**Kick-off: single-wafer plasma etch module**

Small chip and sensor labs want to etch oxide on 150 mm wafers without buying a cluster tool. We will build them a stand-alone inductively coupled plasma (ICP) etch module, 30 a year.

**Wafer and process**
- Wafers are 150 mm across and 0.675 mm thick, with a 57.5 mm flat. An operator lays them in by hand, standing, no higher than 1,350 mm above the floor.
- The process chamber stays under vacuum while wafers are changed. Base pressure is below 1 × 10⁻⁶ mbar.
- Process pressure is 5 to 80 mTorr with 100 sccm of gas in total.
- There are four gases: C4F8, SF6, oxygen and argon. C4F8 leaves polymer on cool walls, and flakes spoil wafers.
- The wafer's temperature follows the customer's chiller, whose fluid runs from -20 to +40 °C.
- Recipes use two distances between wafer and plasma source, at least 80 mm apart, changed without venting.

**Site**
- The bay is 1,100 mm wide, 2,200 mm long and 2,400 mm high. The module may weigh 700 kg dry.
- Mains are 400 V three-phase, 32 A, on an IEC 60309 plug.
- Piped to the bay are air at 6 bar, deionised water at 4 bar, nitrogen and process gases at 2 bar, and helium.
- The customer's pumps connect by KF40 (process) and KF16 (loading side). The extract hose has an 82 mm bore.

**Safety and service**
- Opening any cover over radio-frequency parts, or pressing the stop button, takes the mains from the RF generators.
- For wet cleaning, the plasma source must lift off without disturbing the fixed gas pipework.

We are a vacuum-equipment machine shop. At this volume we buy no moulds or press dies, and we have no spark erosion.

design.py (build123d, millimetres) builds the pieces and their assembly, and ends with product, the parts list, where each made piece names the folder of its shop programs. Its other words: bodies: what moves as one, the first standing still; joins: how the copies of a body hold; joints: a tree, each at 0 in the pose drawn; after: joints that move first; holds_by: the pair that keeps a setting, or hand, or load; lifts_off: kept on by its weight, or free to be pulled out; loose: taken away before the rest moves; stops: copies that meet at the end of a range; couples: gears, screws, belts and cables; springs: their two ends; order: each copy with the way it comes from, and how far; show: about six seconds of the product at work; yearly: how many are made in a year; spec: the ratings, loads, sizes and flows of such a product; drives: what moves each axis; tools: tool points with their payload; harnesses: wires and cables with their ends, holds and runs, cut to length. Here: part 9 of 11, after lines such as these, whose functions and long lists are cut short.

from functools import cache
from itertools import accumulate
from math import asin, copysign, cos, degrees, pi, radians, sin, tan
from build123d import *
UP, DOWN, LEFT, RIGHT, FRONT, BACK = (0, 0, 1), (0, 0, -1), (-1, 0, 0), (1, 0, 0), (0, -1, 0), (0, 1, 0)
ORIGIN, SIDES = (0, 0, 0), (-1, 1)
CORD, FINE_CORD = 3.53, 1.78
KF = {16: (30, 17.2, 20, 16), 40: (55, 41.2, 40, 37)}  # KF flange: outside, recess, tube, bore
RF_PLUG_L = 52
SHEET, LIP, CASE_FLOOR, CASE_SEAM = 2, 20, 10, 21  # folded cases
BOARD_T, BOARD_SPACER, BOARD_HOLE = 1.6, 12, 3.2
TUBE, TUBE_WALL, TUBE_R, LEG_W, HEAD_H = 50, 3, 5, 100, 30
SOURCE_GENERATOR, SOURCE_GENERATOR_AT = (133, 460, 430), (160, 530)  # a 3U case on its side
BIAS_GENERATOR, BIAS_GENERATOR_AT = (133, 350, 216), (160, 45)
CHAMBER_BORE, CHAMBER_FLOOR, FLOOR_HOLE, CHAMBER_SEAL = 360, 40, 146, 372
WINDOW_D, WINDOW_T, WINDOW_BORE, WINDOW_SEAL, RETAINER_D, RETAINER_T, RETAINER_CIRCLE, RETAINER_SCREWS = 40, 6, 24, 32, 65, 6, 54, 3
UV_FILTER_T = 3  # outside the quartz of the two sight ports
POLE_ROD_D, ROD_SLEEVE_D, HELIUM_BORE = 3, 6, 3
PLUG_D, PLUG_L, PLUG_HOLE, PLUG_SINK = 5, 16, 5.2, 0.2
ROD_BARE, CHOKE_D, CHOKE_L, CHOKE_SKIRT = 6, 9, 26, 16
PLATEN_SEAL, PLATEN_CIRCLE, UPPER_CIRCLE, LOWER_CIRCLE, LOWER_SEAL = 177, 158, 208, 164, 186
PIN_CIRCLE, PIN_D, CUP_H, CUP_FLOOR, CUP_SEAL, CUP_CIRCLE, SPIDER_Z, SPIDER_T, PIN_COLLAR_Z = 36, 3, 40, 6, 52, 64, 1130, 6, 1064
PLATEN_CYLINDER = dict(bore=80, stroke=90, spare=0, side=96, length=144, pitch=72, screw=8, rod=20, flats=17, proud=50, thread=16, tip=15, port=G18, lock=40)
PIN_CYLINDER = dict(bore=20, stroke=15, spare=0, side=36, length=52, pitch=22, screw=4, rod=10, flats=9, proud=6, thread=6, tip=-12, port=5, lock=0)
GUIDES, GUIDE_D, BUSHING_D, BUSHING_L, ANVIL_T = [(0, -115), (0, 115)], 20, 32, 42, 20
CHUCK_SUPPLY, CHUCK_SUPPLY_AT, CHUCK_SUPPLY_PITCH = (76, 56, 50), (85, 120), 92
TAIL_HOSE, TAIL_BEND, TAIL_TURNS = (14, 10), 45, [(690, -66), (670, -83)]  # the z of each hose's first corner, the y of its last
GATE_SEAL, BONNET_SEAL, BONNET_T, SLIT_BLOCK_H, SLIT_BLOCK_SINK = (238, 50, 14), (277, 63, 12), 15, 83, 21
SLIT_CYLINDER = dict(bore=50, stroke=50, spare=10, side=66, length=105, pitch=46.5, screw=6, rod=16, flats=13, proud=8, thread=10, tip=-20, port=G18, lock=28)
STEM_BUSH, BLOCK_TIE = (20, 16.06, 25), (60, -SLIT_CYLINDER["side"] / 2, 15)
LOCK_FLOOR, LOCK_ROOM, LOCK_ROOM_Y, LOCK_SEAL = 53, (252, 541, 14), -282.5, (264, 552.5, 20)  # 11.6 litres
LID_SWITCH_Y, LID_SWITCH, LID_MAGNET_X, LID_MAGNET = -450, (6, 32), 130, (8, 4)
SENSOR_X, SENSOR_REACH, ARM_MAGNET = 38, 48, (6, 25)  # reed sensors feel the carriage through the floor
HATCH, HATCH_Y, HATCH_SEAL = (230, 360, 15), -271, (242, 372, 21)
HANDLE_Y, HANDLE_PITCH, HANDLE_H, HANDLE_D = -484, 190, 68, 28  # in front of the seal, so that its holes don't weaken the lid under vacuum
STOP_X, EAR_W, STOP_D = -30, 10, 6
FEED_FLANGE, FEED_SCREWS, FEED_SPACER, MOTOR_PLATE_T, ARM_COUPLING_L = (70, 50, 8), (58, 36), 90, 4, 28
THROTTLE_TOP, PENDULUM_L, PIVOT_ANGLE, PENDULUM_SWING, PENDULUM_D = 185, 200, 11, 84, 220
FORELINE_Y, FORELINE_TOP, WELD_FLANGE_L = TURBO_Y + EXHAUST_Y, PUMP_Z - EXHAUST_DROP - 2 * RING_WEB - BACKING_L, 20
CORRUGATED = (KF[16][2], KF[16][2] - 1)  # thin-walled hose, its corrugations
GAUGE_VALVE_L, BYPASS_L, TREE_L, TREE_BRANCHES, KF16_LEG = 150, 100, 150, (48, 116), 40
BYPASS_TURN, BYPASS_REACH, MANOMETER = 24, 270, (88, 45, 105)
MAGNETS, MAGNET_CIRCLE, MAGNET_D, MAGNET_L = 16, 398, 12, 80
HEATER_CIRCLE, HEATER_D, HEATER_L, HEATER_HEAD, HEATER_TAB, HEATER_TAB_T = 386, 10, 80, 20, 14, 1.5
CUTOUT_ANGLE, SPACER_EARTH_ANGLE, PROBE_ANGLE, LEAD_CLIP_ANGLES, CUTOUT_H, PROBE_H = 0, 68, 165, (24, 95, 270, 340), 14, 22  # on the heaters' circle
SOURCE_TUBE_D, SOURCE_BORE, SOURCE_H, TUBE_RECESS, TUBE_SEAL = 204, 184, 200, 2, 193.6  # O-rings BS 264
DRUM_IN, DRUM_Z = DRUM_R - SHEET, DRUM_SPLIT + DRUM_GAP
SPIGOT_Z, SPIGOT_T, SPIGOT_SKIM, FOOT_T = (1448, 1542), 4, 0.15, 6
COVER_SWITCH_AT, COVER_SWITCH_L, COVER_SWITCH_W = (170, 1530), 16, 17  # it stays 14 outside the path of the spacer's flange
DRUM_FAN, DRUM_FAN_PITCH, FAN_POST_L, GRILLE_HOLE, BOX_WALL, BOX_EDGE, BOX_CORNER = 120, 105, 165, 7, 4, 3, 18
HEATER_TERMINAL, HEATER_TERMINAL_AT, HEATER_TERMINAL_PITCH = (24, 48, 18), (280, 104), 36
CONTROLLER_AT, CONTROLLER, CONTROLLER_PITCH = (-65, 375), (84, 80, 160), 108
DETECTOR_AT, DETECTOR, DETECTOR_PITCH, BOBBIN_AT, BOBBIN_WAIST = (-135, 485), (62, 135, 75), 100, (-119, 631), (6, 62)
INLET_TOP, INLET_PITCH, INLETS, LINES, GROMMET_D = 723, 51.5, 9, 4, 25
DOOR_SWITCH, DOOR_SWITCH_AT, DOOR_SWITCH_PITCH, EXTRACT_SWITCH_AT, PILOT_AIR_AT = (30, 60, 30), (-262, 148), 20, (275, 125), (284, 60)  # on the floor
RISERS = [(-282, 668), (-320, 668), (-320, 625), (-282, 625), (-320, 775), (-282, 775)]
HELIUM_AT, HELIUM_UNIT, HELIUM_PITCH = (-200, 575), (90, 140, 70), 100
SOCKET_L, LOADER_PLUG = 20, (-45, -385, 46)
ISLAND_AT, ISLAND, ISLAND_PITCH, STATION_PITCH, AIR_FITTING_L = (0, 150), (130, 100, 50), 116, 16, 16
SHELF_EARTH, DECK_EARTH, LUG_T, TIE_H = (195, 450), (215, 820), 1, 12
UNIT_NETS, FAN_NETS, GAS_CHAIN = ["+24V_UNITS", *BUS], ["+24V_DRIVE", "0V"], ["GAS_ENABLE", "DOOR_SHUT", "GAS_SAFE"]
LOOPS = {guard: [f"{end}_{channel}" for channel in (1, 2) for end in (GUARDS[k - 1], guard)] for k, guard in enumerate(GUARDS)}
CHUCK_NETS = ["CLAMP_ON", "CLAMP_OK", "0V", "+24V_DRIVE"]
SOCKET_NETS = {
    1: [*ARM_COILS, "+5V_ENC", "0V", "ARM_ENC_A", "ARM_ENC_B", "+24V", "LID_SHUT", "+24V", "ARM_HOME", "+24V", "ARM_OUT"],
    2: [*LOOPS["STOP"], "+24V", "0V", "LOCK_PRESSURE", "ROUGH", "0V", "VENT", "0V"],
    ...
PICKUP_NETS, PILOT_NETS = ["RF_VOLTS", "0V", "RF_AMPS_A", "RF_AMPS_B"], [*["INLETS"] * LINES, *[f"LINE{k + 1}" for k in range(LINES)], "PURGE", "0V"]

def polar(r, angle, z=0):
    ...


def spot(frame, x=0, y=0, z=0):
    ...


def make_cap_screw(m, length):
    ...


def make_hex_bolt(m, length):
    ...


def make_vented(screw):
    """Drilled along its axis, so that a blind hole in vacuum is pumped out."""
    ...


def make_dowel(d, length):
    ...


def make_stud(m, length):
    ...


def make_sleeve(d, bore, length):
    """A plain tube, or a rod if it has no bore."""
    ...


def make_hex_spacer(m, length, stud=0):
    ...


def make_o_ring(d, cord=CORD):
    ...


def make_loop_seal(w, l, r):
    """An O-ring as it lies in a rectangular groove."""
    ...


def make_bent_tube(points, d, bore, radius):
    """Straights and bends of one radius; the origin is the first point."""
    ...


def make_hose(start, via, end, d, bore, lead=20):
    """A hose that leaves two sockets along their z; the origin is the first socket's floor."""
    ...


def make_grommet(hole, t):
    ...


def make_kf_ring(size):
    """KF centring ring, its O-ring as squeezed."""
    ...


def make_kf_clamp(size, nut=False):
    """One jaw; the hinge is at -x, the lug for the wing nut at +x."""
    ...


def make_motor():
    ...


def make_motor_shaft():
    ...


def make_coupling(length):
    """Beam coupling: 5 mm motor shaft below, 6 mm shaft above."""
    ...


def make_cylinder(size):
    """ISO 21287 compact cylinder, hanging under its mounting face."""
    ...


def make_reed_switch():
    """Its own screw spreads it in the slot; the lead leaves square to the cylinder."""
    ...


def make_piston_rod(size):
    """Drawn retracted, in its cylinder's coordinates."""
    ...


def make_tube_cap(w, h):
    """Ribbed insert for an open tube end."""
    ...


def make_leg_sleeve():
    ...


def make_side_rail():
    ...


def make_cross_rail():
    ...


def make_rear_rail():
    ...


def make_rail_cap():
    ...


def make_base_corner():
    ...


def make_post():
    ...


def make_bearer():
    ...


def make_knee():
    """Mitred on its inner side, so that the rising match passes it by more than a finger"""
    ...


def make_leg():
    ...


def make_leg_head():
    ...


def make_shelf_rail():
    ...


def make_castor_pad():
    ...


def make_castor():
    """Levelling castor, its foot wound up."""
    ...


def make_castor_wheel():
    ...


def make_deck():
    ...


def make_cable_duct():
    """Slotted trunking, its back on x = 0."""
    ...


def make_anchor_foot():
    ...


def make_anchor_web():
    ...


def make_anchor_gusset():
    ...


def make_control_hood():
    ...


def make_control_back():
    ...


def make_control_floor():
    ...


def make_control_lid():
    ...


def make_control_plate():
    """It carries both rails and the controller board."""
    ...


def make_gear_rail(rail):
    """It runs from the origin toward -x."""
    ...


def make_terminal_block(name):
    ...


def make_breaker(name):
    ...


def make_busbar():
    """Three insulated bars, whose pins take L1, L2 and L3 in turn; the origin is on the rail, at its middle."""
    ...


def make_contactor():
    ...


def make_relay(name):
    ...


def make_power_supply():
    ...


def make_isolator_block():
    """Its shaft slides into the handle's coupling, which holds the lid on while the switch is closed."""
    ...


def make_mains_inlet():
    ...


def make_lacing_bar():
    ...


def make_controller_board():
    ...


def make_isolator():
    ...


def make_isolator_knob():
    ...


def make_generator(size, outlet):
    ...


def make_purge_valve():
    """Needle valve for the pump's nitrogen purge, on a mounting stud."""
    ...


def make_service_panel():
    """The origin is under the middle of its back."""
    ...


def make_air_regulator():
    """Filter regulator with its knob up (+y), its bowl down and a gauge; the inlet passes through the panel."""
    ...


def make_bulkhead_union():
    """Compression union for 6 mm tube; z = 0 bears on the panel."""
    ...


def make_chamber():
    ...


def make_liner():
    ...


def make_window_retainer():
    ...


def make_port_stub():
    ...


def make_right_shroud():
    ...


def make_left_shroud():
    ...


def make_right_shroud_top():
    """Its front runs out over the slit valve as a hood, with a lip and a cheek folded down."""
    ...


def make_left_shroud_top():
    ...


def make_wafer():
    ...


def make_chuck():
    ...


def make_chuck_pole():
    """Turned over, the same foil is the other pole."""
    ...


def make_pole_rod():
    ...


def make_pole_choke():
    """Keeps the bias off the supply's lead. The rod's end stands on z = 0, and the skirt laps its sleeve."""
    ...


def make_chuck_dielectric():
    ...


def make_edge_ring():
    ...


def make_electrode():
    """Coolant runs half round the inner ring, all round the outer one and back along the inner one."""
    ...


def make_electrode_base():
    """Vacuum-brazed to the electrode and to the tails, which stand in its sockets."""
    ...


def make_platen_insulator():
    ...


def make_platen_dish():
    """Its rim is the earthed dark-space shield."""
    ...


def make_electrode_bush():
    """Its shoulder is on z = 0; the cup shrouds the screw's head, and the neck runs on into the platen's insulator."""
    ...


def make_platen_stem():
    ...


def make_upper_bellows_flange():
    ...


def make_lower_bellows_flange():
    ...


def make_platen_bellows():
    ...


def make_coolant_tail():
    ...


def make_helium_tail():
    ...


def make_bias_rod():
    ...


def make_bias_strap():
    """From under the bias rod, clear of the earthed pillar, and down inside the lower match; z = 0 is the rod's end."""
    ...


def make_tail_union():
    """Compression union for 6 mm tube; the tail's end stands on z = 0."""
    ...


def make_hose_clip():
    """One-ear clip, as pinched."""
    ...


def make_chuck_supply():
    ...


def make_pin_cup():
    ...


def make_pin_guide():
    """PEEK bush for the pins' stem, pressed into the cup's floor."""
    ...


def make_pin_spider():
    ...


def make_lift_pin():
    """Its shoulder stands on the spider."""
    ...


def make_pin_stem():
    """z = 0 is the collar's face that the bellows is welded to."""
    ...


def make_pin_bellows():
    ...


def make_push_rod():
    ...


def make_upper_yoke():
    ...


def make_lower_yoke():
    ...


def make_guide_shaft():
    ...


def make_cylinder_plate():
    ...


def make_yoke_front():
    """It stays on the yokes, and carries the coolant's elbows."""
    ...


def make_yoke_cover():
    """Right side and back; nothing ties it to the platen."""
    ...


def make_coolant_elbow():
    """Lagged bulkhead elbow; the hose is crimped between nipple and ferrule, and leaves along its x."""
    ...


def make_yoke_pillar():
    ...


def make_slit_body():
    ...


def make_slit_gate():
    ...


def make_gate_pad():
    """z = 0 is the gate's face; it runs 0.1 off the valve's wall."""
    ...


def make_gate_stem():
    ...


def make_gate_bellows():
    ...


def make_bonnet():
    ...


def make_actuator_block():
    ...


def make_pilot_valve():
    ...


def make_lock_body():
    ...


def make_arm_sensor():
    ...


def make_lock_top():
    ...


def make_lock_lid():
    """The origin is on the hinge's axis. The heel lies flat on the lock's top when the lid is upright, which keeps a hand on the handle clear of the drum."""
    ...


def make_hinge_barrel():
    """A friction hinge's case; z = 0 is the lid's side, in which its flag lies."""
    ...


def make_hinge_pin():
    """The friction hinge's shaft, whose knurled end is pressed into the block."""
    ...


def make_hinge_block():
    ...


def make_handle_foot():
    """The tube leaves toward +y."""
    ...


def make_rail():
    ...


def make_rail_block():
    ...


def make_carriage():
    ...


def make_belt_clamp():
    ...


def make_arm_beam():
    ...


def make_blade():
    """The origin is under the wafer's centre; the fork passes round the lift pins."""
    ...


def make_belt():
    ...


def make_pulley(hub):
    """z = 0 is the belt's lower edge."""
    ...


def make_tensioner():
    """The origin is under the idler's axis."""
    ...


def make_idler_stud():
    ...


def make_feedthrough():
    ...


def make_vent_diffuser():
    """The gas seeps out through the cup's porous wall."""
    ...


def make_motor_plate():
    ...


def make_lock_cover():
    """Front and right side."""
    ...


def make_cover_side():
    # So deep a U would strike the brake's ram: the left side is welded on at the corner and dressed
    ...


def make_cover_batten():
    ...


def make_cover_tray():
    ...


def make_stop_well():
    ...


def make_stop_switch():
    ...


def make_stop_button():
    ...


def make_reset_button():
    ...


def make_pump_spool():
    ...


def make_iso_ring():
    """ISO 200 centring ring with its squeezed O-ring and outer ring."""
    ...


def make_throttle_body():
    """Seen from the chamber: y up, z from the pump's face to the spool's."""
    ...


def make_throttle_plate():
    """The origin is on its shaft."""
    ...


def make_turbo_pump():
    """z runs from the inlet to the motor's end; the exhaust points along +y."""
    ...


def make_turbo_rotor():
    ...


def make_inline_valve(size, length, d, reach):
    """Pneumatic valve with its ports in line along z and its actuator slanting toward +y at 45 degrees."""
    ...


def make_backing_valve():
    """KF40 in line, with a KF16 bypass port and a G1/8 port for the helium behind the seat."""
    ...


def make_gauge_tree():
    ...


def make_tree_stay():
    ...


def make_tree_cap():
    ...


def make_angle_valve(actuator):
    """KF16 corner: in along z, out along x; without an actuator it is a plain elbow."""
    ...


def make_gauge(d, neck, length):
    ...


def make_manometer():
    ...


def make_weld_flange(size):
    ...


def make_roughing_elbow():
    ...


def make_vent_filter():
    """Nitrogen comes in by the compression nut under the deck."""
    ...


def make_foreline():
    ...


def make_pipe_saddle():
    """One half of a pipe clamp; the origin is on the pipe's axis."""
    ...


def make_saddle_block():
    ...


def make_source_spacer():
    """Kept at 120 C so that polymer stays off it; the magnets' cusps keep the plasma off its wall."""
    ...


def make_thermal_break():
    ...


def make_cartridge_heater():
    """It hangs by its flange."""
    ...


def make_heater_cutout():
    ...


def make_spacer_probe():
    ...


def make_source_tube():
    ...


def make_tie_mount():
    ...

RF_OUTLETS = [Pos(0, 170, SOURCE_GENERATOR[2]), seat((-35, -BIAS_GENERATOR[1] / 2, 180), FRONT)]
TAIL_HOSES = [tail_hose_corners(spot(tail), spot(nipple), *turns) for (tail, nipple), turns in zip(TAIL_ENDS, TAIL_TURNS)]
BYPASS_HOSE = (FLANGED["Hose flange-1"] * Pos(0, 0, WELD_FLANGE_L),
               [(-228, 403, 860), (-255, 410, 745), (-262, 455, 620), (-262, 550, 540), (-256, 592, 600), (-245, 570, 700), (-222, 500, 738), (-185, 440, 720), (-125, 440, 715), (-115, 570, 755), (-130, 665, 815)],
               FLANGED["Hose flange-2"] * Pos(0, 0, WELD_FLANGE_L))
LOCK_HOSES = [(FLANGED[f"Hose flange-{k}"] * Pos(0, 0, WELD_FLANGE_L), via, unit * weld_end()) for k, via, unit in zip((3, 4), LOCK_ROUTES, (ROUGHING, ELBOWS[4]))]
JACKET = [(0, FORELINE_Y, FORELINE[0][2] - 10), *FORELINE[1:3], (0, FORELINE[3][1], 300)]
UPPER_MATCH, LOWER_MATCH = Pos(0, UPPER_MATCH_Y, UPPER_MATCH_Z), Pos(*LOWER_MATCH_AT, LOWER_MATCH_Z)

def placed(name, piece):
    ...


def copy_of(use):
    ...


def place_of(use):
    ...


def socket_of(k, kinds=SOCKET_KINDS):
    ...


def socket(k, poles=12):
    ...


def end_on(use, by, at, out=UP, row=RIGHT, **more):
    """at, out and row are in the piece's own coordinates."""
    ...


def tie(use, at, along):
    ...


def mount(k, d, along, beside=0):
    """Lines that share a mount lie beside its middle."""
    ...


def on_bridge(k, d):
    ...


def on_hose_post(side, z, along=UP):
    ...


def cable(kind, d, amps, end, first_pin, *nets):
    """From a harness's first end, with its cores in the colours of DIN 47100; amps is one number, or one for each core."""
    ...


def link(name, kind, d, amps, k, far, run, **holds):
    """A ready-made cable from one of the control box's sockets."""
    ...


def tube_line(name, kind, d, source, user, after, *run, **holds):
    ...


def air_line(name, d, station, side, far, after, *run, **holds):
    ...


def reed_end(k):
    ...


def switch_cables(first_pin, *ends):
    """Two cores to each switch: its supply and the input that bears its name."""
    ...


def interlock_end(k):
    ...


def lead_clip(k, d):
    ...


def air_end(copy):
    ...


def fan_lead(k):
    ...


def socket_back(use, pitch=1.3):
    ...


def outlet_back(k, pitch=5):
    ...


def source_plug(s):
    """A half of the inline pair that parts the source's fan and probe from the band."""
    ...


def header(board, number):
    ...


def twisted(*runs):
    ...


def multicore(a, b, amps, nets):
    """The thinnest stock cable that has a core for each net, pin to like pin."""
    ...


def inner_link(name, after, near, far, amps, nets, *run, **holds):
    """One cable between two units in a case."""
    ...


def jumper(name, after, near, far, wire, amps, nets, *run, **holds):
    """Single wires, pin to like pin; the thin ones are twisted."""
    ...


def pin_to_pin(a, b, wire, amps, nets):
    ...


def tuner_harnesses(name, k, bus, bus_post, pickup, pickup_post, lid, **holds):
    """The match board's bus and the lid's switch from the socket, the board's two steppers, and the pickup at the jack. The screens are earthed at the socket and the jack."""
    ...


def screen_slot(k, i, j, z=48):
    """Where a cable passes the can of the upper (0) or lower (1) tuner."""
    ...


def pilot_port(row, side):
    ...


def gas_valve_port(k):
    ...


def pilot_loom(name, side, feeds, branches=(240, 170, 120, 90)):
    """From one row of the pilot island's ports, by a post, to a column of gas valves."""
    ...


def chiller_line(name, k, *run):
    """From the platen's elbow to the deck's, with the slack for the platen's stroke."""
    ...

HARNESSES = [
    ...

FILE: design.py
    link("Heaters", "3x2.5 cable black", 10, 7, 7, socket(12), [575, (325, 330, 1330), (335, 290, 1100), "top", 192, "foot", 495, (345, 300, 600), (280, 365, 660), "bridge", 265, (-55, 360, 755)],
         top=mount(17, 10, DOWN, -3), foot=mount(18, 10, DOWN, -3), bridge=on_bridge(7, 10)),
    link("Vacuum switch", "3x0.25 cable white", 4, 0.1, 8, end_on("Vacuum switch-1", "lead", (0, 0, 75)),
         [300, (372, 285, 1110), (335, 262, 990), "top", 192, "foot", 415, (345, 285, 650), (290, 330, 690), "bridge", 285, (-75, 345, 750)],
         top=mount(17, 4, DOWN, 5), foot=mount(18, 4, DOWN, 5), bridge=on_bridge(8, 4)),
    *tuner_harnesses("Source", 0, [185, (115, 480, 1640), "post", 240, (117, 472, 1780), screen_slot(0, -1, 1), (20, 471, 1836)], tie("Tuner post-2", (108, 474, 1730), UP),
                     [96, "post", 225, (116, 380, 1785), screen_slot(0, 1, 1), (10, 381, 1832)], tie("Tuner post-4", (107, 378, 1740), UP),
                     [190, (-115, 490, 1600), (-75, 503, 1578), "floor", 300, (80, 495, 1580)], floor={"by": "glue", "on": "Upper match floor-1", "at": spot(UPPER_MATCH, 0, 98, CASE_FLOOR + 1.5), "along": RIGHT}),
    *tuner_harnesses("Bias", 1, [515, (-205, 115, 730), (-200, 145, 520), (-182, 128, 385), (-203, 118, 362), "post", 235, (-226, 125, 440), screen_slot(1, -1, 1), (-225, 28, 496)], tie("Tuner post-6", (-228, 115.5, 395), UP),
                     [160, (-160, -132, 320), "post", 200, (-134, -109, 445), screen_slot(1, 1, -1)], tie("Tuner post-7", (-132, -100, 390), UP), [230]),
    jumper("Fan socket", "@tuner motors 2", socket_back("Sensor socket-2", 3), header("Match board-2", 5), "AWG22 PTFE", 0.12, FAN_NETS, 195, (-218, 118, 530), screen_slot(1, -1, 1, 54), (-232, 55, 490)),
    jumper("Source fan", "@tuner motors 1", fan_lead(2), header("Match board-1", 5), "AWG22 PTFE", 0.12, FAN_NETS, 300, (40, 500, 1740), (102, 492, 1795), screen_slot(0, -1, 1, 36), (45, 476, 1825)),
    {"name": "Bias fan",
     "ends": {"ctl": end_on("Sensor socket-2", "M12 8", (0, 0, SOCKET_L), row=BACK, exit=LEFT, fitted_in_place=True), "fan": fan_lead(1)},
     "runs": [["fan", 255, spot(place_of("Fan grommet-1"), z=-10), spot(place_of("Fan grommet-1"), z=8), (-272, 120, 650), (-280, 180, 590), "ctl"]], "after": "@lower lid",
     "cables": [cable("2x0.34 PUR cable black", 3.4, 0.12, "fan", 1, *FAN_NETS)]},
    {"name": "Source RF",
     "ends": {"match": end_on("Source plug-1", "solder", (0, 0, RF_PLUG_L)), "generator": end_on("Source plug-2", "solder", (0, 0, RF_PLUG_L))},
     "holds": {"shelf": mount(7, 10, RIGHT)},
     "runs": [["match", 605, (290, 410, 1650), (345, 480, 1590), (230, 600, 1450), (190, 650, 1370), "shelf", 840, (340, 650, 1230), (300, 680, 900), "generator"]],
     "cables": [{"kind": "RG393 coax grey", "d": 10, "from": "match", "to": "generator", "amps": 8}]},
    {"name": "Bias RF",
     "ends": {"match": end_on("Bias plug-1", "solder", (0, 0, RF_PLUG_L)), "generator": end_on("Bias plug-2", "solder", (0, 0, RF_PLUG_L))},
     "runs": [["match", 620, (-185, -280, 225), (-110, -310, 150), (-20, -305, 130), (70, -295, 190), (120, -250, 295), "generator"]],
     "cables": [{"kind": "RG400 coax", "d": 5, "from": "match", "to": "generator", "amps": 3.5}]},
    {"name": "Cylinder switches",
     "ends": {"ctl": {**socket(13), "row": UP, "exit": RIGHT}, "platen_down": reed_end(1), "platen_up": reed_end(2), "gate_open": reed_end(5), "gate_shut": reed_end(6), "loader": end_on("Loader plug-1", "solder", ORIGIN, pitch=2.5)},
     "holds": {"post": on_hose_post(LEFT, 235, (0, -1, 1)), "plate": mount(11, 9, FRONT), "block": mount(12, 8, UP)},
     "runs": [{"via": ["ctl", 235, (-66, 215, 235), (-58, 140, 215), "post", 430, (10, 0, 335), (32, -65, 435), (32, -62, 520), "plate"], "cover": "grey sleeve"}, {"via": ["plate", 568, (15, -200, 605), (45, -315, 880), "block"], "cover": "grey sleeve"},
              ["plate", 180, (25, -125, 500), "platen_down"], ["plate", 120, (25, -120, 540), "platen_up"],
              ["block", 190, (85, -328, 1020), (80, -295, 930), "gate_open"], ["block", 140, (80, -325, 1020), (75, -290, 970), "gate_shut"],
              ["block", 1075, (30, -335, 1030), (15, -330, 660), (0, -385, 420), "loader"]],
     "cables": [*switch_cables(1, "platen_down", "platen_up", "gate_open", "gate_shut"), cable("3x0.25 cable grey", 4.4, 0.05, "loader", 9, "LINK_A", "LINK_B", "0V")]},
    {"name": "Yoke wiring", "after": copy_of("Yoke screw-8"),
     "ends": {"ctl": end_on(socket_of(19), "solder", (0, 0, -12), DOWN, pitch=1.6), "supply": end_on("Chuck supply-1", "lead", (-25, 10, CHUCK_SUPPLY[2]), pitch=4), "pins_down": reed_end(3), "pins_up": reed_end(4),
              "cover": interlock_end(3)},
     "holds": {"pillar": tie("Yoke pillar-2", (-75, 70, 700), UP)},
     "runs": [["ctl", 90, "pillar"], ["pillar", 125, (-58, 20, 745), "pins_down"], ["pillar", 145, (-62, 5, 752), "pins_up"], ["pillar", 215, (-20, 85, 740), (45, 105, 740), "supply"],
              ["cover", 260, (100, 45, 695), (55, 58, 680), (-40, 66, 662), "pillar"]],
     "cables": [*switch_cables(1, "pins_down", "pins_up"), cable("4x0.14 PTFE cable white", 3, 0.03, "cover", 5, *LOOPS["YOKE"]), cable("4x0.25 PTFE cable white", 3.4, 0.25, "supply", 9, *CHUCK_NETS)]},
    {"name": "Chuck HV", "after": copy_of("Yoke screw-8"),
     "ends": {"supply": end_on("Chuck supply-1", "lead", (20, -10, CHUCK_SUPPLY[2]), pitch=12), **{pole: end_on(f"Pole choke-{k + 1}", "mould", (0, 0, -CHOKE_L), DOWN) for k, pole in enumerate(("plus", "minus"))}},
     "holds": {"pillar": tie("Yoke pillar-4", (100, 70, 765), UP)},
     "runs": [["supply", 90, "pillar"], ["pillar", 260, (106, 42, 786), (100, 22, 725), (30, -5, 715), "plus"], ["pillar", 310, (110, 42, 790), (102, 20, 718), (0, -5, 712), "minus"]],
     "cables": [{"kind": f"1x0.34 silicone high-voltage cable 10 kV {colour}", "d": 3.2, "from": "supply", "to": pole, "cores": [[net, pin, "1", colour, 0.001]]}
                for pole, net, pin, colour in (("plus", "+1500V", "1", "red"), ("minus", "-1500V", "2", "black"))]},
    link("Platen services", "12x0.14 screened robot cable", 6.4, 0.3, 15, socket(19), [310, (-82, 130, 470), (-92, 175, 400)]),
    link("Valve island", "10x0.14 cable grey", 6, 0.3, 14, end_on("Valve island-1", "lead", (-24, ISLAND[1] / 2 - 3, 30), BACK), [265, (-30, 255, 200), (-50, 215, 270), (-85, 200, 300)]),
    link("Helium control", "6x0.25 screened cable grey", 6, 0.25, 17, end_on("Helium controller-1", "lead", (-20, HELIUM_UNIT[1] / 2, 45), BACK), [350, (-225, 735, 830), (-210, 690, 720)]),
    link("Foreline heater", "3x1.0 silicone cable", 7, 0.7, 18, {"on": "Heater jacket-1", "by": "lead", "at": (0, FORELINE_Y - 31, 765), "out": FRONT, "row": RIGHT}, [400, (-10, 520, 780), (-50, 440, 780), (-82, 436, 720)]),
    {"name": "Gauges",
     "ends": {"ctl": socket(16), "manometer": end_on("Manometer-1", "lead", (0, 0, 150), pitch=5), "pirani": end_on("Pirani gauge-1", "lead", (0, 0, 87), pitch=5),
              "foreline_ok": end_on("Foreline switch-1", "lead", (0, 0, 65), pitch=5), "pilot": end_on("Gauge pilot-1", "lead", (0, -18, 30), FRONT, pitch=8)},
     "holds": {"tree": mount(19, 9, UP)},
     "runs": [{"via": ["ctl", 430, (-195, 410, 800), (-192, 446, 960), "tree"], "cover": "grey sleeve"}, ["tree", 315, (-200, 480, 1110), (-222, 600, 1170), "manometer"],
              ["tree", 305, (-205, 500, 1100), (-205, 630, 1090), "pirani"], ["tree", 280, (-180, 475, 1075), (-185, 505, 930), "foreline_ok"], ["tree", 150, (-220, 445, 1140), "pilot"]],
     "cables": [cable("4x0.34 PUR cable grey", 4.4, 0.8, "manometer", 1, "+24V", "0V", "CHAMBER_PRESSURE", "CHAMBER_RETURN"), cable("3x0.14 PUR cable grey", 3, 0.1, "pirani", 5, "+24V", "0V", "FORELINE_PRESSURE"),
                *switch_cables(8, "foreline_ok"), cable("2x0.25 PUR cable grey", 3.2, 0.1, "pilot", 10, "GAUGE_VALVE", "0V")]},
    {"name": "Spacer heaters", "after": copy_of("Foot screw-4"),
     "ends": {"ctl": {**outlet_back(12, 4), "fitted_in_place": True}, "cutout": end_on("Heater cutout-1", "spade 4.8", (0, 8, CUTOUT_H - 4), BACK, pitch=9),
              "block": end_on("Heater terminal-1", "ferrule", (-HEATER_TERMINAL[0] / 2, 0, HEATER_TERMINAL[2] - 6), LEFT, BACK, pitch=4.5), "earth": end_on("Earth screw-3", "ring M5", (0, 0, -LUG_T), FRONT, UP),
              **{f"heater{k}": end_on(f"Cartridge heater-{k}", "lead", (0, 0, HEATER_HEAD), pitch=3) for k in range(1, 5)}},
     "holds": {**{f"clip{k + 1}": lead_clip(k + 1, d) for k, d in enumerate((8, 4, 4, 8))}, "gap": {"at": polar(226, 42, 1450), "along": DOWN}, "box": {"at": polar(284, 42, 1397), "along": RIGHT}},
     "runs": [["heater3", 185, "clip3", 230, "clip4", 160, polar(166, 0, 1498), "clip1", 105, polar(218, 39, 1488), "gap", 100, polar(240, 42, 1405), polar(264, 42, 1397), "box", 75, "ctl"],
              ["box", 63, "block"], ["heater4", 115, "clip4"], ["cutout", 65, "clip1"], ["heater2", 170, "clip2", 225, polar(218, 68, 1495), polar(226, 49, 1485), "gap"],
              ["heater1", 115, polar(210, 44, 1525), "gap"], ["earth", 115, polar(218, 52, 1485), "gap"]],
     "wires": [["HEATER_L", "ctl.1", "cutout.1", "1.5 mm2 PTFE brown", 7], ["HEATER_SAFE", "cutout.2", "block.1", "1.5 mm2 PTFE brown", 7],
               ["N", "ctl.2", "block.6", "1.5 mm2 PTFE blue", 7], ["PE", "ctl.PE", "earth.1", "1.5 mm2 PTFE green-yellow"]],
     "cables": [{"kind": "2x0.5 PTFE cable white", "d": 3.6, "from": "block", "to": f"heater{k}",
                 "cores": [["HEATER_SAFE", str(1 + k), "1", "brown", 1.75], ["N", str(6 + k), "2", "blue", 1.75]]} for k in range(1, 5)]},
    {"name": "Drum wiring", "after": copy_of("Drum fan screw-4"),
     "ends": {"ctl": end_on("Sensor socket-1", "solder", (0, 0, -12), DOWN, pitch=1.7), "cover": end_on("Cover switch-1", "lead", (0, COVER_SWITCH_W / 2, COVER_SWITCH_L / 2), BACK, pitch=2),
              "source": source_plug(-1)},
     "holds": {"spigot": {"by": "glue", "on": "Drum spigot-1", "at": polar(DRUM_IN - SPIGOT_T - 3, 163, 1490), "along": polar(1, 253)}},
     "runs": [["ctl", 295, polar(300, 135, 1368), polar(268, 133, 1368), polar(245, 138, 1378), polar(250, 150, 1450), "spigot"], ["spigot", 52, "cover"], ["spigot", 140, polar(256, 178, 1478), "source"]],
     "cables": [cable("4x0.25 PTFE cable white", 3.4, 0.2, "source", 1, *SOCKET_NETS[20][:4]), cable("4x0.14 PTFE cable white", 3, 0.03, "cover", 5, *LOOPS["DRUM"])]},

    {"name": "Source wiring", "after": copy_of("Drum fan screw-4"),
     "ends": {"ctl": {**source_plug(1), "mates": "Drum wiring.source"}, "fan": end_on("Drum fan-1", "lead", (-DRUM_FAN / 2, -35, 12), LEFT, UP, pitch=3),
              "probe": end_on("Spacer probe-1", "lead", (0, 0, PROBE_H), pitch=2)},
     "holds": {"post": tie("Fan post-1", (-59, -52.5, 1770), DOWN), **{name: tie("Source pillar-4", polar(175, 210, z), DOWN) for name, z in (("top", 1650), ("foot", 1560))}},
     "runs": [["fan", 140, (-85, -42, 1860), "post", 215, polar(130, 213, 1730), polar(192, 210, 1705), "top", 91, "foot", 210, polar(200, 206, 1528), polar(236, 194, 1585), "ctl"],
              ["probe", 245, polar(215, 172, 1530), polar(228, 185, 1525), polar(200, 203, 1525), "foot"]],
     "cables": [cable("2x0.25 PTFE cable white", 3, 0.2, "fan", 1, "+24V", "0V"), cable("2x0.25 PTFE cable white", 3, 0.001, "probe", 3, "SPACER_PT100", "PT100_RETURN")]},
    link("Drum sensors", "8x0.25 screened cable black", 6, 0.2, 20, end_on("Sensor socket-1", "M12 8", (0, 0, SOCKET_L)),
         [520, (-120, 310, 1320), (-150, 290, 1200), (-146, 300, 1020), "rail", 310, (-150, 370, 780)], rail=mount(34, 6, DOWN, 8)),
    link("Pressure control", "bus and supply cable black", 6, 2, 21, end_on("Valve controller-1", "M12 5", (CONTROLLER[0] / 2, -20, 70), RIGHT, UP),
         [570, (80, 320, 1350), (145, 300, 1220), (160, 300, 1050), "rail", 540, (100, 312, 810), (-30, 345, 800), (-105, 415, 780)], rail=mount(35, 6, DOWN)),
    {"name": "Endpoint",
     "ends": {"controller": end_on("Valve controller-1", "M12 5", (25, CONTROLLER[1] / 2, 40), BACK, UP), "detector": end_on("Endpoint detector-1", "M12 5", (DETECTOR[0] / 2, 50, 40), RIGHT, UP)},
     "runs": [["controller", 120, (-20, 505, 1360), "detector"]],
     "cables": [{"kind": "5x0.25 cable black", "d": 5, "from": "controller", "to": "detector", "amps": 0.2}]},
    {"name": "Flow switches",
     "ends": {"ctl": socket(22), **{f"flow{k + 1}": end_on(f"Flow switch-{k + 1}", "lead", (0, 13 * s, -35), (0, s, 0), UP, pitch=3) for k, s in enumerate((1, 1, -1, -1, -1, -1))}},
     "holds": {"plate": mount(20, 9, RIGHT)},
     "runs": [{"via": ["ctl", 225, (-185, 705, 730), "plate"], "cover": "sleeve"}, ["flow1", 75, (-298, 708, 778), "plate"], ["flow2", 80, "plate"], ["flow5", 80, "plate"], ["flow6", 75, (-298, 736, 778), "plate"],
              ["flow3", 220, (-338, 595, 765), (-345, 680, 770), "plate"], ["flow4", 185, (-262, 595, 765), (-245, 695, 775), "plate"]],
     "cables": switch_cables(1, *[f"flow{k + 1}" for k in range(len(RISERS))])},
    *[tube_line(f"Pump water {name}", f"PU hose {colour}", 6, air_end(f"Pump water fitting-{k}"), air_end(f"Pump water fitting-{k + 2}"), None, length, via)
      for k, name, colour, length, via in ((1, "supply", "blue", 745, (-225, 745, 780)), (2, "return", "red", 745, (-240, 760, 780)))],
    {"name": "Throttle",
     "ends": {"motor": end_on("Throttle body-1", "lead", polar(PENDULUM_L, PIVOT_ANGLE, -90), DOWN), "controller": end_on("Valve controller-1", "M12 8", (CONTROLLER[0] / 2, 20, 40), RIGHT, UP)},
     "runs": [["motor", 560, (225, 580, 1190), (270, 490, 1290), (200, 405, 1350), "controller"]],
     "cables": [{"kind": "8x0.34 screened cable black", "d": 7, "from": "controller", "to": "motor", "amps": 1.5}]},
    {"name": "Earth",
     "ends": {f"stud{k}": end_on(f"Earth screw-{k}", "ring M5", (0, 0, -LUG_T), RIGHT, UP) for k in (1, 2)},
     "runs": [["stud1", 1480, (300, 455, 1345), (365, 470, 1250), (372, 470, 1084), (370, 470, 766), (395, 470, 580), (385, 540, 350), (310, 740, 170), "stud2"]],
     "wires": [["PE", "stud1.1", "stud2.1", "10 mm2 green-yellow"]]},
    air_line("Gate open", 6, 1, -1, air_end("Throttle fitting-3"), "@lock", 185, "post", 370, (-20, -65, 440), "plate", 515, (-50, -215, 800), (-100, -240, 950),
             post=on_hose_post(FRONT, 335), plate=mount(9, 6, FRONT)),
    air_line("Gate shut", 6, 1, 1, end_on("Slit pilot-1", "fitting", (0, 0, 46)), "@lock", 170, "post", 395, (-40, -70, 430), (-40, -78, 520), "plate", 430, (-70, -225, 760), (-125, -260, 860),
             post=on_hose_post(LEFT, 320), plate=mount(10, 6, FRONT)),
    air_line("Pins down", 4, 6, 1, air_end("Small throttle fitting-1"), copy_of("Yoke screw-8"), 565, (60, 185, 330), (75, 130, 450)),
    tube_line("Pins down, in the yoke", "PU hose black", 4, air_end("Small air fitting-3"), air_end("Small air fitting-1"), copy_of("Yoke screw-8"), 162, (68, 20, 752)),
    air_line("Pins up", 4, 6, -1, air_end("Small throttle fitting-2"), copy_of("Yoke screw-8"), 565, (62, 150, 320), (75, 100, 430)),
    tube_line("Pins up, in the yoke", "PU hose black", 4, air_end("Small air fitting-4"), air_end("Small air fitting-2"), copy_of("Yoke screw-8"), 121, (66, 5, 727)),
    air_line("Platen down", 6, 4, 1, air_end("Throttle fitting-1"), "@lock", 190, "post", 260, (-6, 110, 500), post=on_hose_post(BACK, 345)),
    air_line("Platen up", 6, 4, -1, air_end("Throttle fitting-2"), "@lock", 140, "post", 165, (0, 98, 410), post=on_hose_post(RIGHT, 305)),
    air_line("Gauge valve air", 4, 2, 1, end_on("Gauge pilot-1", "fitting", (0, 0, 46)), None,
             790, (-35, 250, 480), (-150, 300, 760), "rail", 305, (-188, 315, 1000), (-200, 365, 1100), rail=mount(34, 4, UP, -7)),
    air_line("Bypass valve air", 6, 3, 1, air_end("Air fitting-2"), None, 960, (-20, 250, 440), (-120, 298, 590), (-240, 335, 630), (-315, 520, 730)),
    air_line("Backing valve air", 6, 5, 1, air_end("Air fitting-3"), None, 985, (50, 260, 420), (100, 480, 650), (200, 650, 830)),
    tube_line("Air supply", "PU hose blue", 6, air_end("Air fitting-1"), end_on("Valve island-1", "fitting", (-42, ISLAND[1] / 2, 6), BACK), None, 230, "back", 385, "front", 135, back=mount(13, 6, FRONT), front=mount(14, 6, FRONT)),
    tube_line("Nitrogen supply", "PFA hose white", 6, end_on("Bulkhead union-2", "fitting", (0, 0, 24)), end_on("Purge valve-1", "fitting", (-38, 0, 16), LEFT, UP), None,
              260, (-55, 790, 190), (10, 755, 155), "back", 372, "front", 595, (80, 260, 230), (170, 230, 560), back=mount(15, 6, FRONT, -3.5), front=mount(16, 6, FRONT, -3.5)),
    tube_line("Pump purge", "PFA hose white", 6, end_on("Purge valve-1", "fitting", (50, 0, 16), RIGHT, UP), air_end("Air fitting-4"), None, 740, (365, 260, 650), (320, 400, 700), (200, 600, 880)),
    tube_line("Helium supply", "PFA hose white", 6, end_on("Bulkhead union-1", "fitting", (0, 0, 24)), air_end("Helium fitting-2"), None, 710, (-130, 780, 300), (-165, 740, 760)),
    tube_line("Helium to platen", "PFA hose white", 6, air_end("Helium fitting-1"), air_end("Helium fitting-4"), None, 820, (-120, 400, 830), (-72, 250, 620), (-65, 110, 460)),
    tube_line("Helium dump", "PFA hose white", 6, air_end("Helium fitting-5"), air_end("Helium fitting-6"), None, 200),
    tube_line("Helium, in the yoke", "PFA hose white", 6, air_end("Helium fitting-3"), end_on("Tail union-1", "fitting", (0, 0, -20), DOWN), copy_of("Yoke screw-8"), 135, (-32, -8, 690)),
    {"name": "Gas interlock", "after": copy_of("Gas floor nut-2"),
     "ends": {"socket": socket_back(socket_of(11), 2), "door": end_on("Door switch-1", "lead", (0, -20, DOOR_SWITCH[2]), pitch=4), "extract": end_on("Extract switch-1", "lead", (0, 0, 40), pitch=4),
              **{f"J{k}": header("Gas board-1", k) for k in (1, 3, 4)}},
     "holds": {"left": mount(30, 5, UP), "middle": mount(31, 3, LEFT), "right": mount(32, 3, LEFT)},
     "runs": [["socket", 170, "left", 150, (-160, 885, 1545), "J1"],
              *twisted(["door", 165, "left", 150, (-198, 885, 1545), "J3"], ["extract", 145, "right", 280, "middle", 180, (-150, 850, 1415), "left", 150, (-220, 885, 1545), "J4"])],
     "cables": [multicore("socket", "J1", 1, SOCKET_NETS[5])],
     "wires": [*pin_to_pin("J3", "door", "AWG22", 0.15, GAS_CHAIN[:2]), *pin_to_pin("J4", "extract", "AWG22", 0.15, GAS_CHAIN[1:])]},
    {"name": "Flow controllers", "after": "@gas panel",
     "ends": {**{f"J{5 + k}": header("Gas board-1", 5 + k) for k in range(LINES)}, **{f"line{k + 1}": end_on(f"Flow controller-{k + 1}", "lead", (-38, 0, 100), LEFT, UP, pitch=2) for k in range(LINES)}},
     "holds": {"panel": mount(29, 10, DOWN)},
     "runs": [[f"line{k + 1}", 330 - 53 * k, (-135, 890 + 6 * k, 1860), "panel", 175 + 5 * k, (-160 - 20 * k, 885, 1665), f"J{5 + k}"] for k in range(LINES)],
     "cables": [multicore(f"J{5 + k}", f"line{k + 1}", 0.25, UNIT_NETS) for k in range(LINES)]},
    inner_link("Pilot coils", "@gas panel", header("Gas board-1", 2), end_on("Pilot island-1", "lead", (-24, ISLAND[1] / 2 - 3, 30), BACK, pitch=1.5), 0.15, PILOT_NETS, 255, (-200, 900, 1605), (-90, 875, 1625)),
    pilot_loom("Inlet pilots", -1, (295, 280, 260, 245)),
    pilot_loom("Outlet pilots", 1, (210, 220, 230, 240)),
    tube_line("Purge pilot", "PU hose blue", 4, pilot_port(LINES, 1), gas_valve_port(2 * LINES + 1), "@gas panel", 220),
    chiller_line("Chiller supply", 1, 807, (139, -205, 530), (128, -232, 425), (50, -255, 330), (10, -245, 230)),
    chiller_line("Chiller return", 2, 720, (25, -225, 520), (-10, -265, 370), (20, -190, 220)),
    tube_line("Pilot air", "PU hose blue", 6, end_on("Valve island-1", "fitting", (42, ISLAND[1] / 2, 6), BACK), end_on("Bulkhead union-3", "fitting", (0, 0, 24)), None,
              135, "front", 372, "back", 500, (120, 810, 170), (270, 890, 250), "low", 352, "middle", 352, "high", 230,
              front=mount(16, 6, BACK, 3.5), back=mount(15, 6, BACK, 3.5), low=mount(36, 6, UP), middle=mount(37, 6, UP), high=mount(38, 6, UP)),
    tube_line("Pilot air, in the box", "PU hose blue", 6, end_on("Bulkhead union-3", "fitting", (0, 0, -32), DOWN), end_on("Pilot island-1", "fitting", (42, ISLAND[1] / 2, 6), BACK), copy_of("Gas floor nut-2"),
              275, "panel", 245, panel=mount(33, 6, LEFT)),
]

if __name__ == "__main__":
    assembly = Compound(children=[
        *placed("Side rail", make_side_rail()),  # Side rail
        *placed("Cross rail", make_cross_rail()),  # Cross rail
        *placed("Rear rail", make_rear_rail()),  # Rear rail
        *placed("Rail cap", make_rail_cap()),  # Rail cap
        *placed("Base corner", make_base_corner()),  # Base corner
        *placed("Post", make_post()),  # Post
        *placed("Bearer", make_bearer()),  # Bearer
        *placed("Knee", make_knee()),  # Knee
        *placed("Leg", make_leg()),  # Leg
        *placed("Leg head", make_leg_head()),  # Leg head
        *placed("Leg sleeve", make_leg_sleeve()),  # Leg sleeve
        *placed("Head cap", make_tube_cap(TUBE, HEAD_H)),  # Head cap
        *placed("Shelf rail", make_shelf_rail()),  # Shelf rail
        *placed("Castor pad", make_castor_pad()),  # Castor pad
        *placed("Castor", make_castor()),  # Castor
        *placed("Castor wheel", make_castor_wheel()),  # Castor wheel
        *placed("Deck", make_deck()),  # Deck
        *placed("Cable duct", make_cable_duct()),  # Cable duct
        *placed("Anchor foot", make_anchor_foot()),  # Anchor foot
        *placed("Anchor web", make_anchor_web()),  # Anchor web
        *placed("Anchor gusset", make_anchor_gusset()),  # Anchor gusset
        *placed("Control floor", make_control_floor()),  # Control floor
        *placed("Control hood", make_control_hood()),  # Control hood
        *placed("Control back", make_control_back()),  # Control back
        *placed("Control lid", make_control_lid()),  # Control lid
        *placed("Control plate", make_control_plate()),  # Control plate
        *placed("Isolator", make_isolator()),  # Isolator
        *placed("Isolator knob", make_isolator_knob()),  # Isolator knob
        *placed("Reset switch", make_stop_switch()),  # Reset switch
        *placed("Reset button", make_reset_button()),  # Reset button
        *placed("Isolator block", make_isolator_block()),  # Isolator block
        *placed("Upper gear rail", make_gear_rail("Upper")),  # Upper gear rail
        *placed("Lower gear rail", make_gear_rail("Lower")),  # Lower gear rail
        *placed("End stop", make_terminal_block("End stop")),  # End stop
        *placed("Contactor", make_contactor()),  # Contactor
        *placed("Safety relay", make_relay("Safety relay")),  # Safety relay
        *placed("Heater relay", make_relay("Heater relay")),  # Heater relay
        *placed("Source breaker", make_breaker("Source breaker")),  # Source breaker
        *placed("Breaker", make_breaker("Breaker")),  # Breaker
        *placed("Busbar", make_busbar()),  # Busbar
        *placed("Neutral block", make_terminal_block("Neutral block")),  # Neutral block
        *placed("Earth block", make_terminal_block("Earth block")),  # Earth block
        *placed("Power supply", make_power_supply()),  # Power supply
        *placed("Mains inlet", make_mains_inlet()),  # Mains inlet
        *placed("Lacing bar", make_lacing_bar()),  # Lacing bar
        *placed("Controller board", make_controller_board()),  # Controller board
        *placed("Board spacer", make_hex_spacer(3, BOARD_SPACER, 5)),  # Board spacer
        *placed("Source generator", make_generator(SOURCE_GENERATOR, RF_OUTLETS[0])),  # Source generator
        *placed("Bias generator", make_generator(BIAS_GENERATOR, RF_OUTLETS[1])),  # Bias generator
        *placed("Purge valve", make_purge_valve()),  # Purge valve
        *placed("Service panel", make_service_panel()),  # Service panel
        *placed("Air regulator", make_air_regulator()),  # Air regulator
        *placed("Bulkhead union", make_bulkhead_union()),  # Bulkhead union
        *placed("Chamber", make_chamber()),  # Chamber
        *placed("Chamber bolt", make_cap_screw(10, 70)),  # Chamber bolt
        *placed("Liner", make_liner()),  # Liner
        *placed("Chamber seal", make_o_ring(CHAMBER_SEAL)),  # Chamber seal
        *placed("Window seal", make_o_ring(WINDOW_SEAL)),  # Window seal
        *placed("Window", make_sleeve(WINDOW_D, 0, WINDOW_T)),  # Window
        *placed("UV filter", make_sleeve(WINDOW_D, 0, UV_FILTER_T)),  # UV filter
        *placed("Window retainer", make_window_retainer()),  # Window retainer
        *placed("Port stub", make_port_stub()),  # Port stub
        *placed("Left shroud", make_left_shroud()),  # Left shroud
        *placed("Right shroud", make_right_shroud()),  # Right shroud
        *placed("Left shroud top", make_left_shroud_top()),  # Left shroud top
        *placed("Right shroud top", make_right_shroud_top()),  # Right shroud top
        *placed("Wafer", make_wafer()),  # Wafer
        *placed("Chuck", make_chuck()),  # Chuck
        *placed("Chuck pole", make_chuck_pole()),  # Chuck pole
        *placed("Pole rod", make_pole_rod()),  # Pole rod
        *placed("Rod sleeve", make_sleeve(ROD_SLEEVE_D, POLE_ROD_D + 0.2, 390)),  # Rod sleeve
        *placed("Pole choke", make_pole_choke()),  # Pole choke
        *placed("Chuck dielectric", make_chuck_dielectric()),  # Chuck dielectric
        *placed("Edge ring", make_edge_ring()),  # Edge ring
        *placed("Electrode", make_electrode()),  # Electrode
        *placed("Electrode base", make_electrode_base()),  # Electrode base
        *placed("Coolant tail", make_coolant_tail()),  # Coolant tail
        *placed("Helium tail", make_helium_tail()),  # Helium tail
        *placed("Porous plug", make_sleeve(PLUG_D, 0, PLUG_L)),  # Porous plug
        *placed("Bias rod", make_bias_rod()),  # Bias rod
        *placed("Bias strap", make_bias_strap()),  # Bias strap
        *placed("Tail union", make_tail_union()),  # Tail union
        *placed("Chuck supply", make_chuck_supply()),  # Chuck supply
        *placed("Platen insulator", make_platen_insulator()),  # Platen insulator
        *placed("Platen dish", make_platen_dish()),  # Platen dish
        *placed("Platen stem", make_platen_stem()),  # Platen stem
        *placed("Platen seal", make_o_ring(PLATEN_SEAL)),  # Platen seal
        *placed("Electrode bush", make_electrode_bush()),  # Electrode bush
        *placed("Upper bellows flange", make_upper_bellows_flange()),  # Upper bellows flange
        *placed("Platen bellows", make_platen_bellows()),  # Platen bellows
        *placed("Lower bellows flange", make_lower_bellows_flange()),  # Lower bellows flange
        *placed("Floor seal", make_o_ring(LOWER_SEAL)),  # Floor seal
        *placed("Vented screw M5x20", make_vented(make_cap_screw(5, 20))),  # Vented screw M5x20
        *placed("Pin cup", make_pin_cup()),  # Pin cup
        *placed("Pin guide", make_pin_guide()),  # Pin guide
        *placed("Cup seal", make_o_ring(CUP_SEAL, FINE_CORD)),  # Cup seal
        *placed("Pin bellows", make_pin_bellows()),  # Pin bellows
        *placed("Pin stem", make_pin_stem()),  # Pin stem
        *placed("Pin spider", make_pin_spider()),  # Pin spider
        *placed("Lift pin", make_lift_pin()),  # Lift pin
        *placed("Push rod stud", make_stud(6, 20)),  # Push rod stud
        *placed("Push rod", make_push_rod()),  # Push rod
        *placed("Pin cylinder", make_cylinder(PIN_CYLINDER)),  # Pin cylinder
        *placed("Pin piston", make_piston_rod(PIN_CYLINDER)),  # Pin piston
        *placed("Pin cylinder screw", make_cap_screw(4, 60)),  # Pin cylinder screw
        *placed("Upper yoke", make_upper_yoke()),  # Upper yoke
        *placed("Lower yoke", make_lower_yoke()),  # Lower yoke
        *placed("Yoke pillar", make_yoke_pillar()),  # Yoke pillar
        *placed("Ball bushing", make_sleeve(BUSHING_D, GUIDE_D + 0.04, BUSHING_L)),  # Ball bushing
        *placed("Guide shaft", make_guide_shaft()),  # Guide shaft
        *placed("Stud M10x35", make_stud(10, 35)),  # Stud M10x35
        *placed("Cylinder plate", make_cylinder_plate()),  # Cylinder plate
        *placed("Platen cylinder", make_cylinder(PLATEN_CYLINDER)),  # Platen cylinder
        *placed("Platen piston", make_piston_rod(PLATEN_CYLINDER)),  # Platen piston
        *placed("Platen cylinder screw", make_cap_screw(8, 160)),  # Platen cylinder screw
        *placed("Reed switch", make_reed_switch()),  # Reed switch
        *placed("Yoke cover", make_yoke_cover()),  # Yoke cover
        *placed("Yoke front", make_yoke_front()),  # Yoke front
        *placed("Coolant elbow", make_coolant_elbow()),  # Coolant elbow
        *placed("Tail supply hose", make_bent_tube(TAIL_HOSES[0], *TAIL_HOSE, TAIL_BEND)),  # Tail supply hose
        *placed("Tail return hose", make_bent_tube(TAIL_HOSES[1], *TAIL_HOSE, TAIL_BEND)),  # Tail return hose
        *placed("Hose clip", make_hose_clip()),  # Hose clip
        *placed("Slit body", make_slit_body()),  # Slit body
        *placed("Slit seal", make_loop_seal(*GATE_SEAL)),  # Slit seal
        *placed("Slit bolt", make_hex_bolt(8, 25)),  # Slit bolt
        *placed("Slit gate", make_slit_gate()),  # Slit gate
        *placed("Gate pad", make_gate_pad()),  # Gate pad
        *placed("Gate stem", make_gate_stem()),  # Gate stem
        *placed("Gate bellows", make_gate_bellows()),  # Gate bellows
        *placed("Bonnet", make_bonnet()),  # Bonnet
        *placed("Bonnet seal", make_loop_seal(*BONNET_SEAL)),  # Bonnet seal
        *placed("Actuator block", make_actuator_block()),  # Actuator block
        *placed("Stem bush", make_sleeve(*STEM_BUSH)),  # Stem bush
        *placed("Slit cylinder", make_cylinder(SLIT_CYLINDER)),  # Slit cylinder
        *placed("Slit piston", make_piston_rod(SLIT_CYLINDER)),  # Slit piston
        *placed("Slit cylinder screw", make_cap_screw(6, 120)),  # Slit cylinder screw
        *placed("Slit pilot", make_pilot_valve()),  # Slit pilot
        *placed("Lock body", make_lock_body()),  # Lock body
        *placed("Lock seal", make_loop_seal(*LOCK_SEAL)),  # Lock seal
        *placed("Lock top", make_lock_top()),  # Lock top
        *placed("Lid seal", make_loop_seal(*HATCH_SEAL)),  # Lid seal
        *placed("Lock lid", make_lock_lid()),  # Lock lid
        *placed("Hinge block", make_hinge_block()),  # Hinge block
        *placed("Hinge pin", make_hinge_pin()),  # Hinge pin
        *placed("Hinge barrel", make_hinge_barrel()),  # Hinge barrel
        *placed("Handle foot", make_handle_foot()),  # Handle foot
        *placed("Handle tube", make_sleeve(HANDLE_D, HANDLE_D - 4, HANDLE_PITCH - 54)),  # Handle tube
        *placed("Lid magnet", make_sleeve(LID_MAGNET[0], 0, LID_MAGNET[1])),  # Lid magnet
        *placed("Lid switch", make_sleeve(LID_SWITCH[0], 0, LID_SWITCH[1])),  # Lid switch
        *placed("Rail", make_rail()),  # Rail
        *placed("Rail block", make_rail_block()),  # Rail block
        *placed("Arm stop", make_dowel(STOP_D, 35)),  # Arm stop
        *placed("Carriage", make_carriage()),  # Carriage
        *placed("Arm magnet", make_sleeve(ARM_MAGNET[0], 0, ARM_MAGNET[1])),  # Arm magnet
        *placed("Arm sensor", make_arm_sensor()),  # Arm sensor
        *placed("Belt clamp", make_belt_clamp()),  # Belt clamp
        *placed("Arm beam", make_arm_beam()),  # Arm beam
        *placed("Blade", make_blade()),  # Blade
        *placed("Belt", make_belt()),  # Belt
        *placed("Drive pulley", make_pulley(True)),  # Drive pulley
        *placed("Idler pulley", make_pulley(False)),  # Idler pulley
        *placed("Idler stud", make_idler_stud()),  # Idler stud
        *placed("Tensioner", make_tensioner()),  # Tensioner
        *placed("Feedthrough", make_feedthrough()),  # Feedthrough
        *placed("Feedthrough shaft", make_sleeve(6, 0, 143)),  # Feedthrough shaft
        *placed("Vent diffuser", make_vent_diffuser()),  # Vent diffuser
        *placed("Motor plate", make_motor_plate()),  # Motor plate
        *placed("Arm motor", make_motor()),  # Arm motor
        *placed("Arm motor shaft", make_motor_shaft()),  # Arm motor shaft
        *placed("Arm coupling", make_coupling(ARM_COUPLING_L)),  # Arm coupling
        *placed("Cover batten", make_cover_batten()),  # Cover batten
        *placed("Lock cover", make_lock_cover()),  # Lock cover
        *placed("Cover side", make_cover_side()),  # Cover side
        *placed("Cover tray", make_cover_tray()),  # Cover tray
        *placed("Tray grommet", make_grommet(50, SHEET)),  # Tray grommet
        *placed("Stop well", make_stop_well()),  # Stop well
        *placed("Stop switch", make_stop_switch()),  # Stop switch
        *placed("Stop button", make_stop_button()),  # Stop button
        *placed("Pump spool", make_pump_spool()),  # Pump spool
        *placed("ISO ring", make_iso_ring()),  # ISO ring
        *placed("Throttle body", make_throttle_body()),  # Throttle body
        *placed("Throttle plate", make_throttle_plate()),  # Throttle plate
        *placed("Turbo pump", make_turbo_pump()),  # Turbo pump
        *placed("Turbo rotor", make_turbo_rotor()),  # Turbo rotor
        *placed("Backing valve", make_backing_valve()),  # Backing valve
        *placed("Foreline flange", make_weld_flange(40)),  # Foreline flange
        *placed("Foreline", make_foreline()),  # Foreline
        *placed("Heater jacket", make_bent_tube(JACKET, 62, KF[40][2], 80)),  # Heater jacket
        *placed("Pipe saddle", make_pipe_saddle()),  # Pipe saddle
        *placed("Saddle block", make_saddle_block()),  # Saddle block
        *placed("Tree screw", make_cap_screw(6, 90)),  # Tree screw
        *placed("Gauge valve", make_inline_valve(16, GAUGE_VALVE_L, 40, 125)),  # Gauge valve
        *placed("Gauge pilot", make_pilot_valve()),  # Gauge pilot
        *placed("Manometer", make_manometer()),  # Manometer
        *placed("Bypass valve", make_inline_valve(16, BYPASS_L, 52, BYPASS_REACH)),  # Bypass valve
        *placed("Gauge tree", make_gauge_tree()),  # Gauge tree
        *placed("Tree stay", make_tree_stay()),  # Tree stay
        *placed("Tree cap", make_tree_cap()),  # Tree cap
        *placed("Pirani gauge", make_gauge(38, 25, 62)),  # Pirani gauge
        *placed("Foreline switch", make_gauge(26, 20, 45)),  # Foreline switch
        *placed("Switch elbow", make_angle_valve(0)),  # Switch elbow
        *placed("Relief valve", make_gauge(22, 20, 30)),  # Relief valve
        *placed("Vacuum switch", make_gauge(34, 20, 55)),  # Vacuum switch
        *placed("Lock valve", make_angle_valve(65)),  # Lock valve
        *placed("Hose flange", make_weld_flange(16)),  # Hose flange
        *placed("Bypass hose", make_hose(*BYPASS_HOSE, *CORRUGATED)),  # Bypass hose
        *placed("Roughing hose", make_hose(*LOCK_HOSES[0], *CORRUGATED)),  # Roughing hose
        *placed("Vent hose", make_hose(*LOCK_HOSES[1], *CORRUGATED)),  # Vent hose
        *placed("Roughing elbow", make_roughing_elbow()),  # Roughing elbow
        *placed("Vent filter", make_vent_filter()),  # Vent filter
        *placed("KF16 ring", make_kf_ring(16)),  # KF16 ring
        *placed("KF16 clamp", make_kf_clamp(16)),  # KF16 clamp
        *placed("KF16 clamp jaw", make_kf_clamp(16, nut=True)),  # KF16 clamp jaw
        *placed("KF40 ring", make_kf_ring(40)),  # KF40 ring
        *placed("KF40 clamp", make_kf_clamp(40)),  # KF40 clamp
        *placed("KF40 clamp jaw", make_kf_clamp(40, nut=True)),  # KF40 clamp jaw
        *placed("Source spacer", make_source_spacer()),  # Source spacer
        *placed("Thermal break", make_thermal_break()),  # Thermal break
        *placed("Magnet", make_sleeve(MAGNET_D, 0, MAGNET_L)),  # Magnet
        *placed("Cartridge heater", make_cartridge_heater()),  # Cartridge heater
        *placed("Heater cutout", make_heater_cutout()),  # Heater cutout
        *placed("Spacer probe", make_spacer_probe()),  # Spacer probe
        *placed("Lead clip", make_tie_mount()),  # Lead clip

        *placed("Tube seal", make_o_ring(TUBE_SEAL)),  # Tube seal
        *placed("Source tube", make_source_tube()),  # Source tube
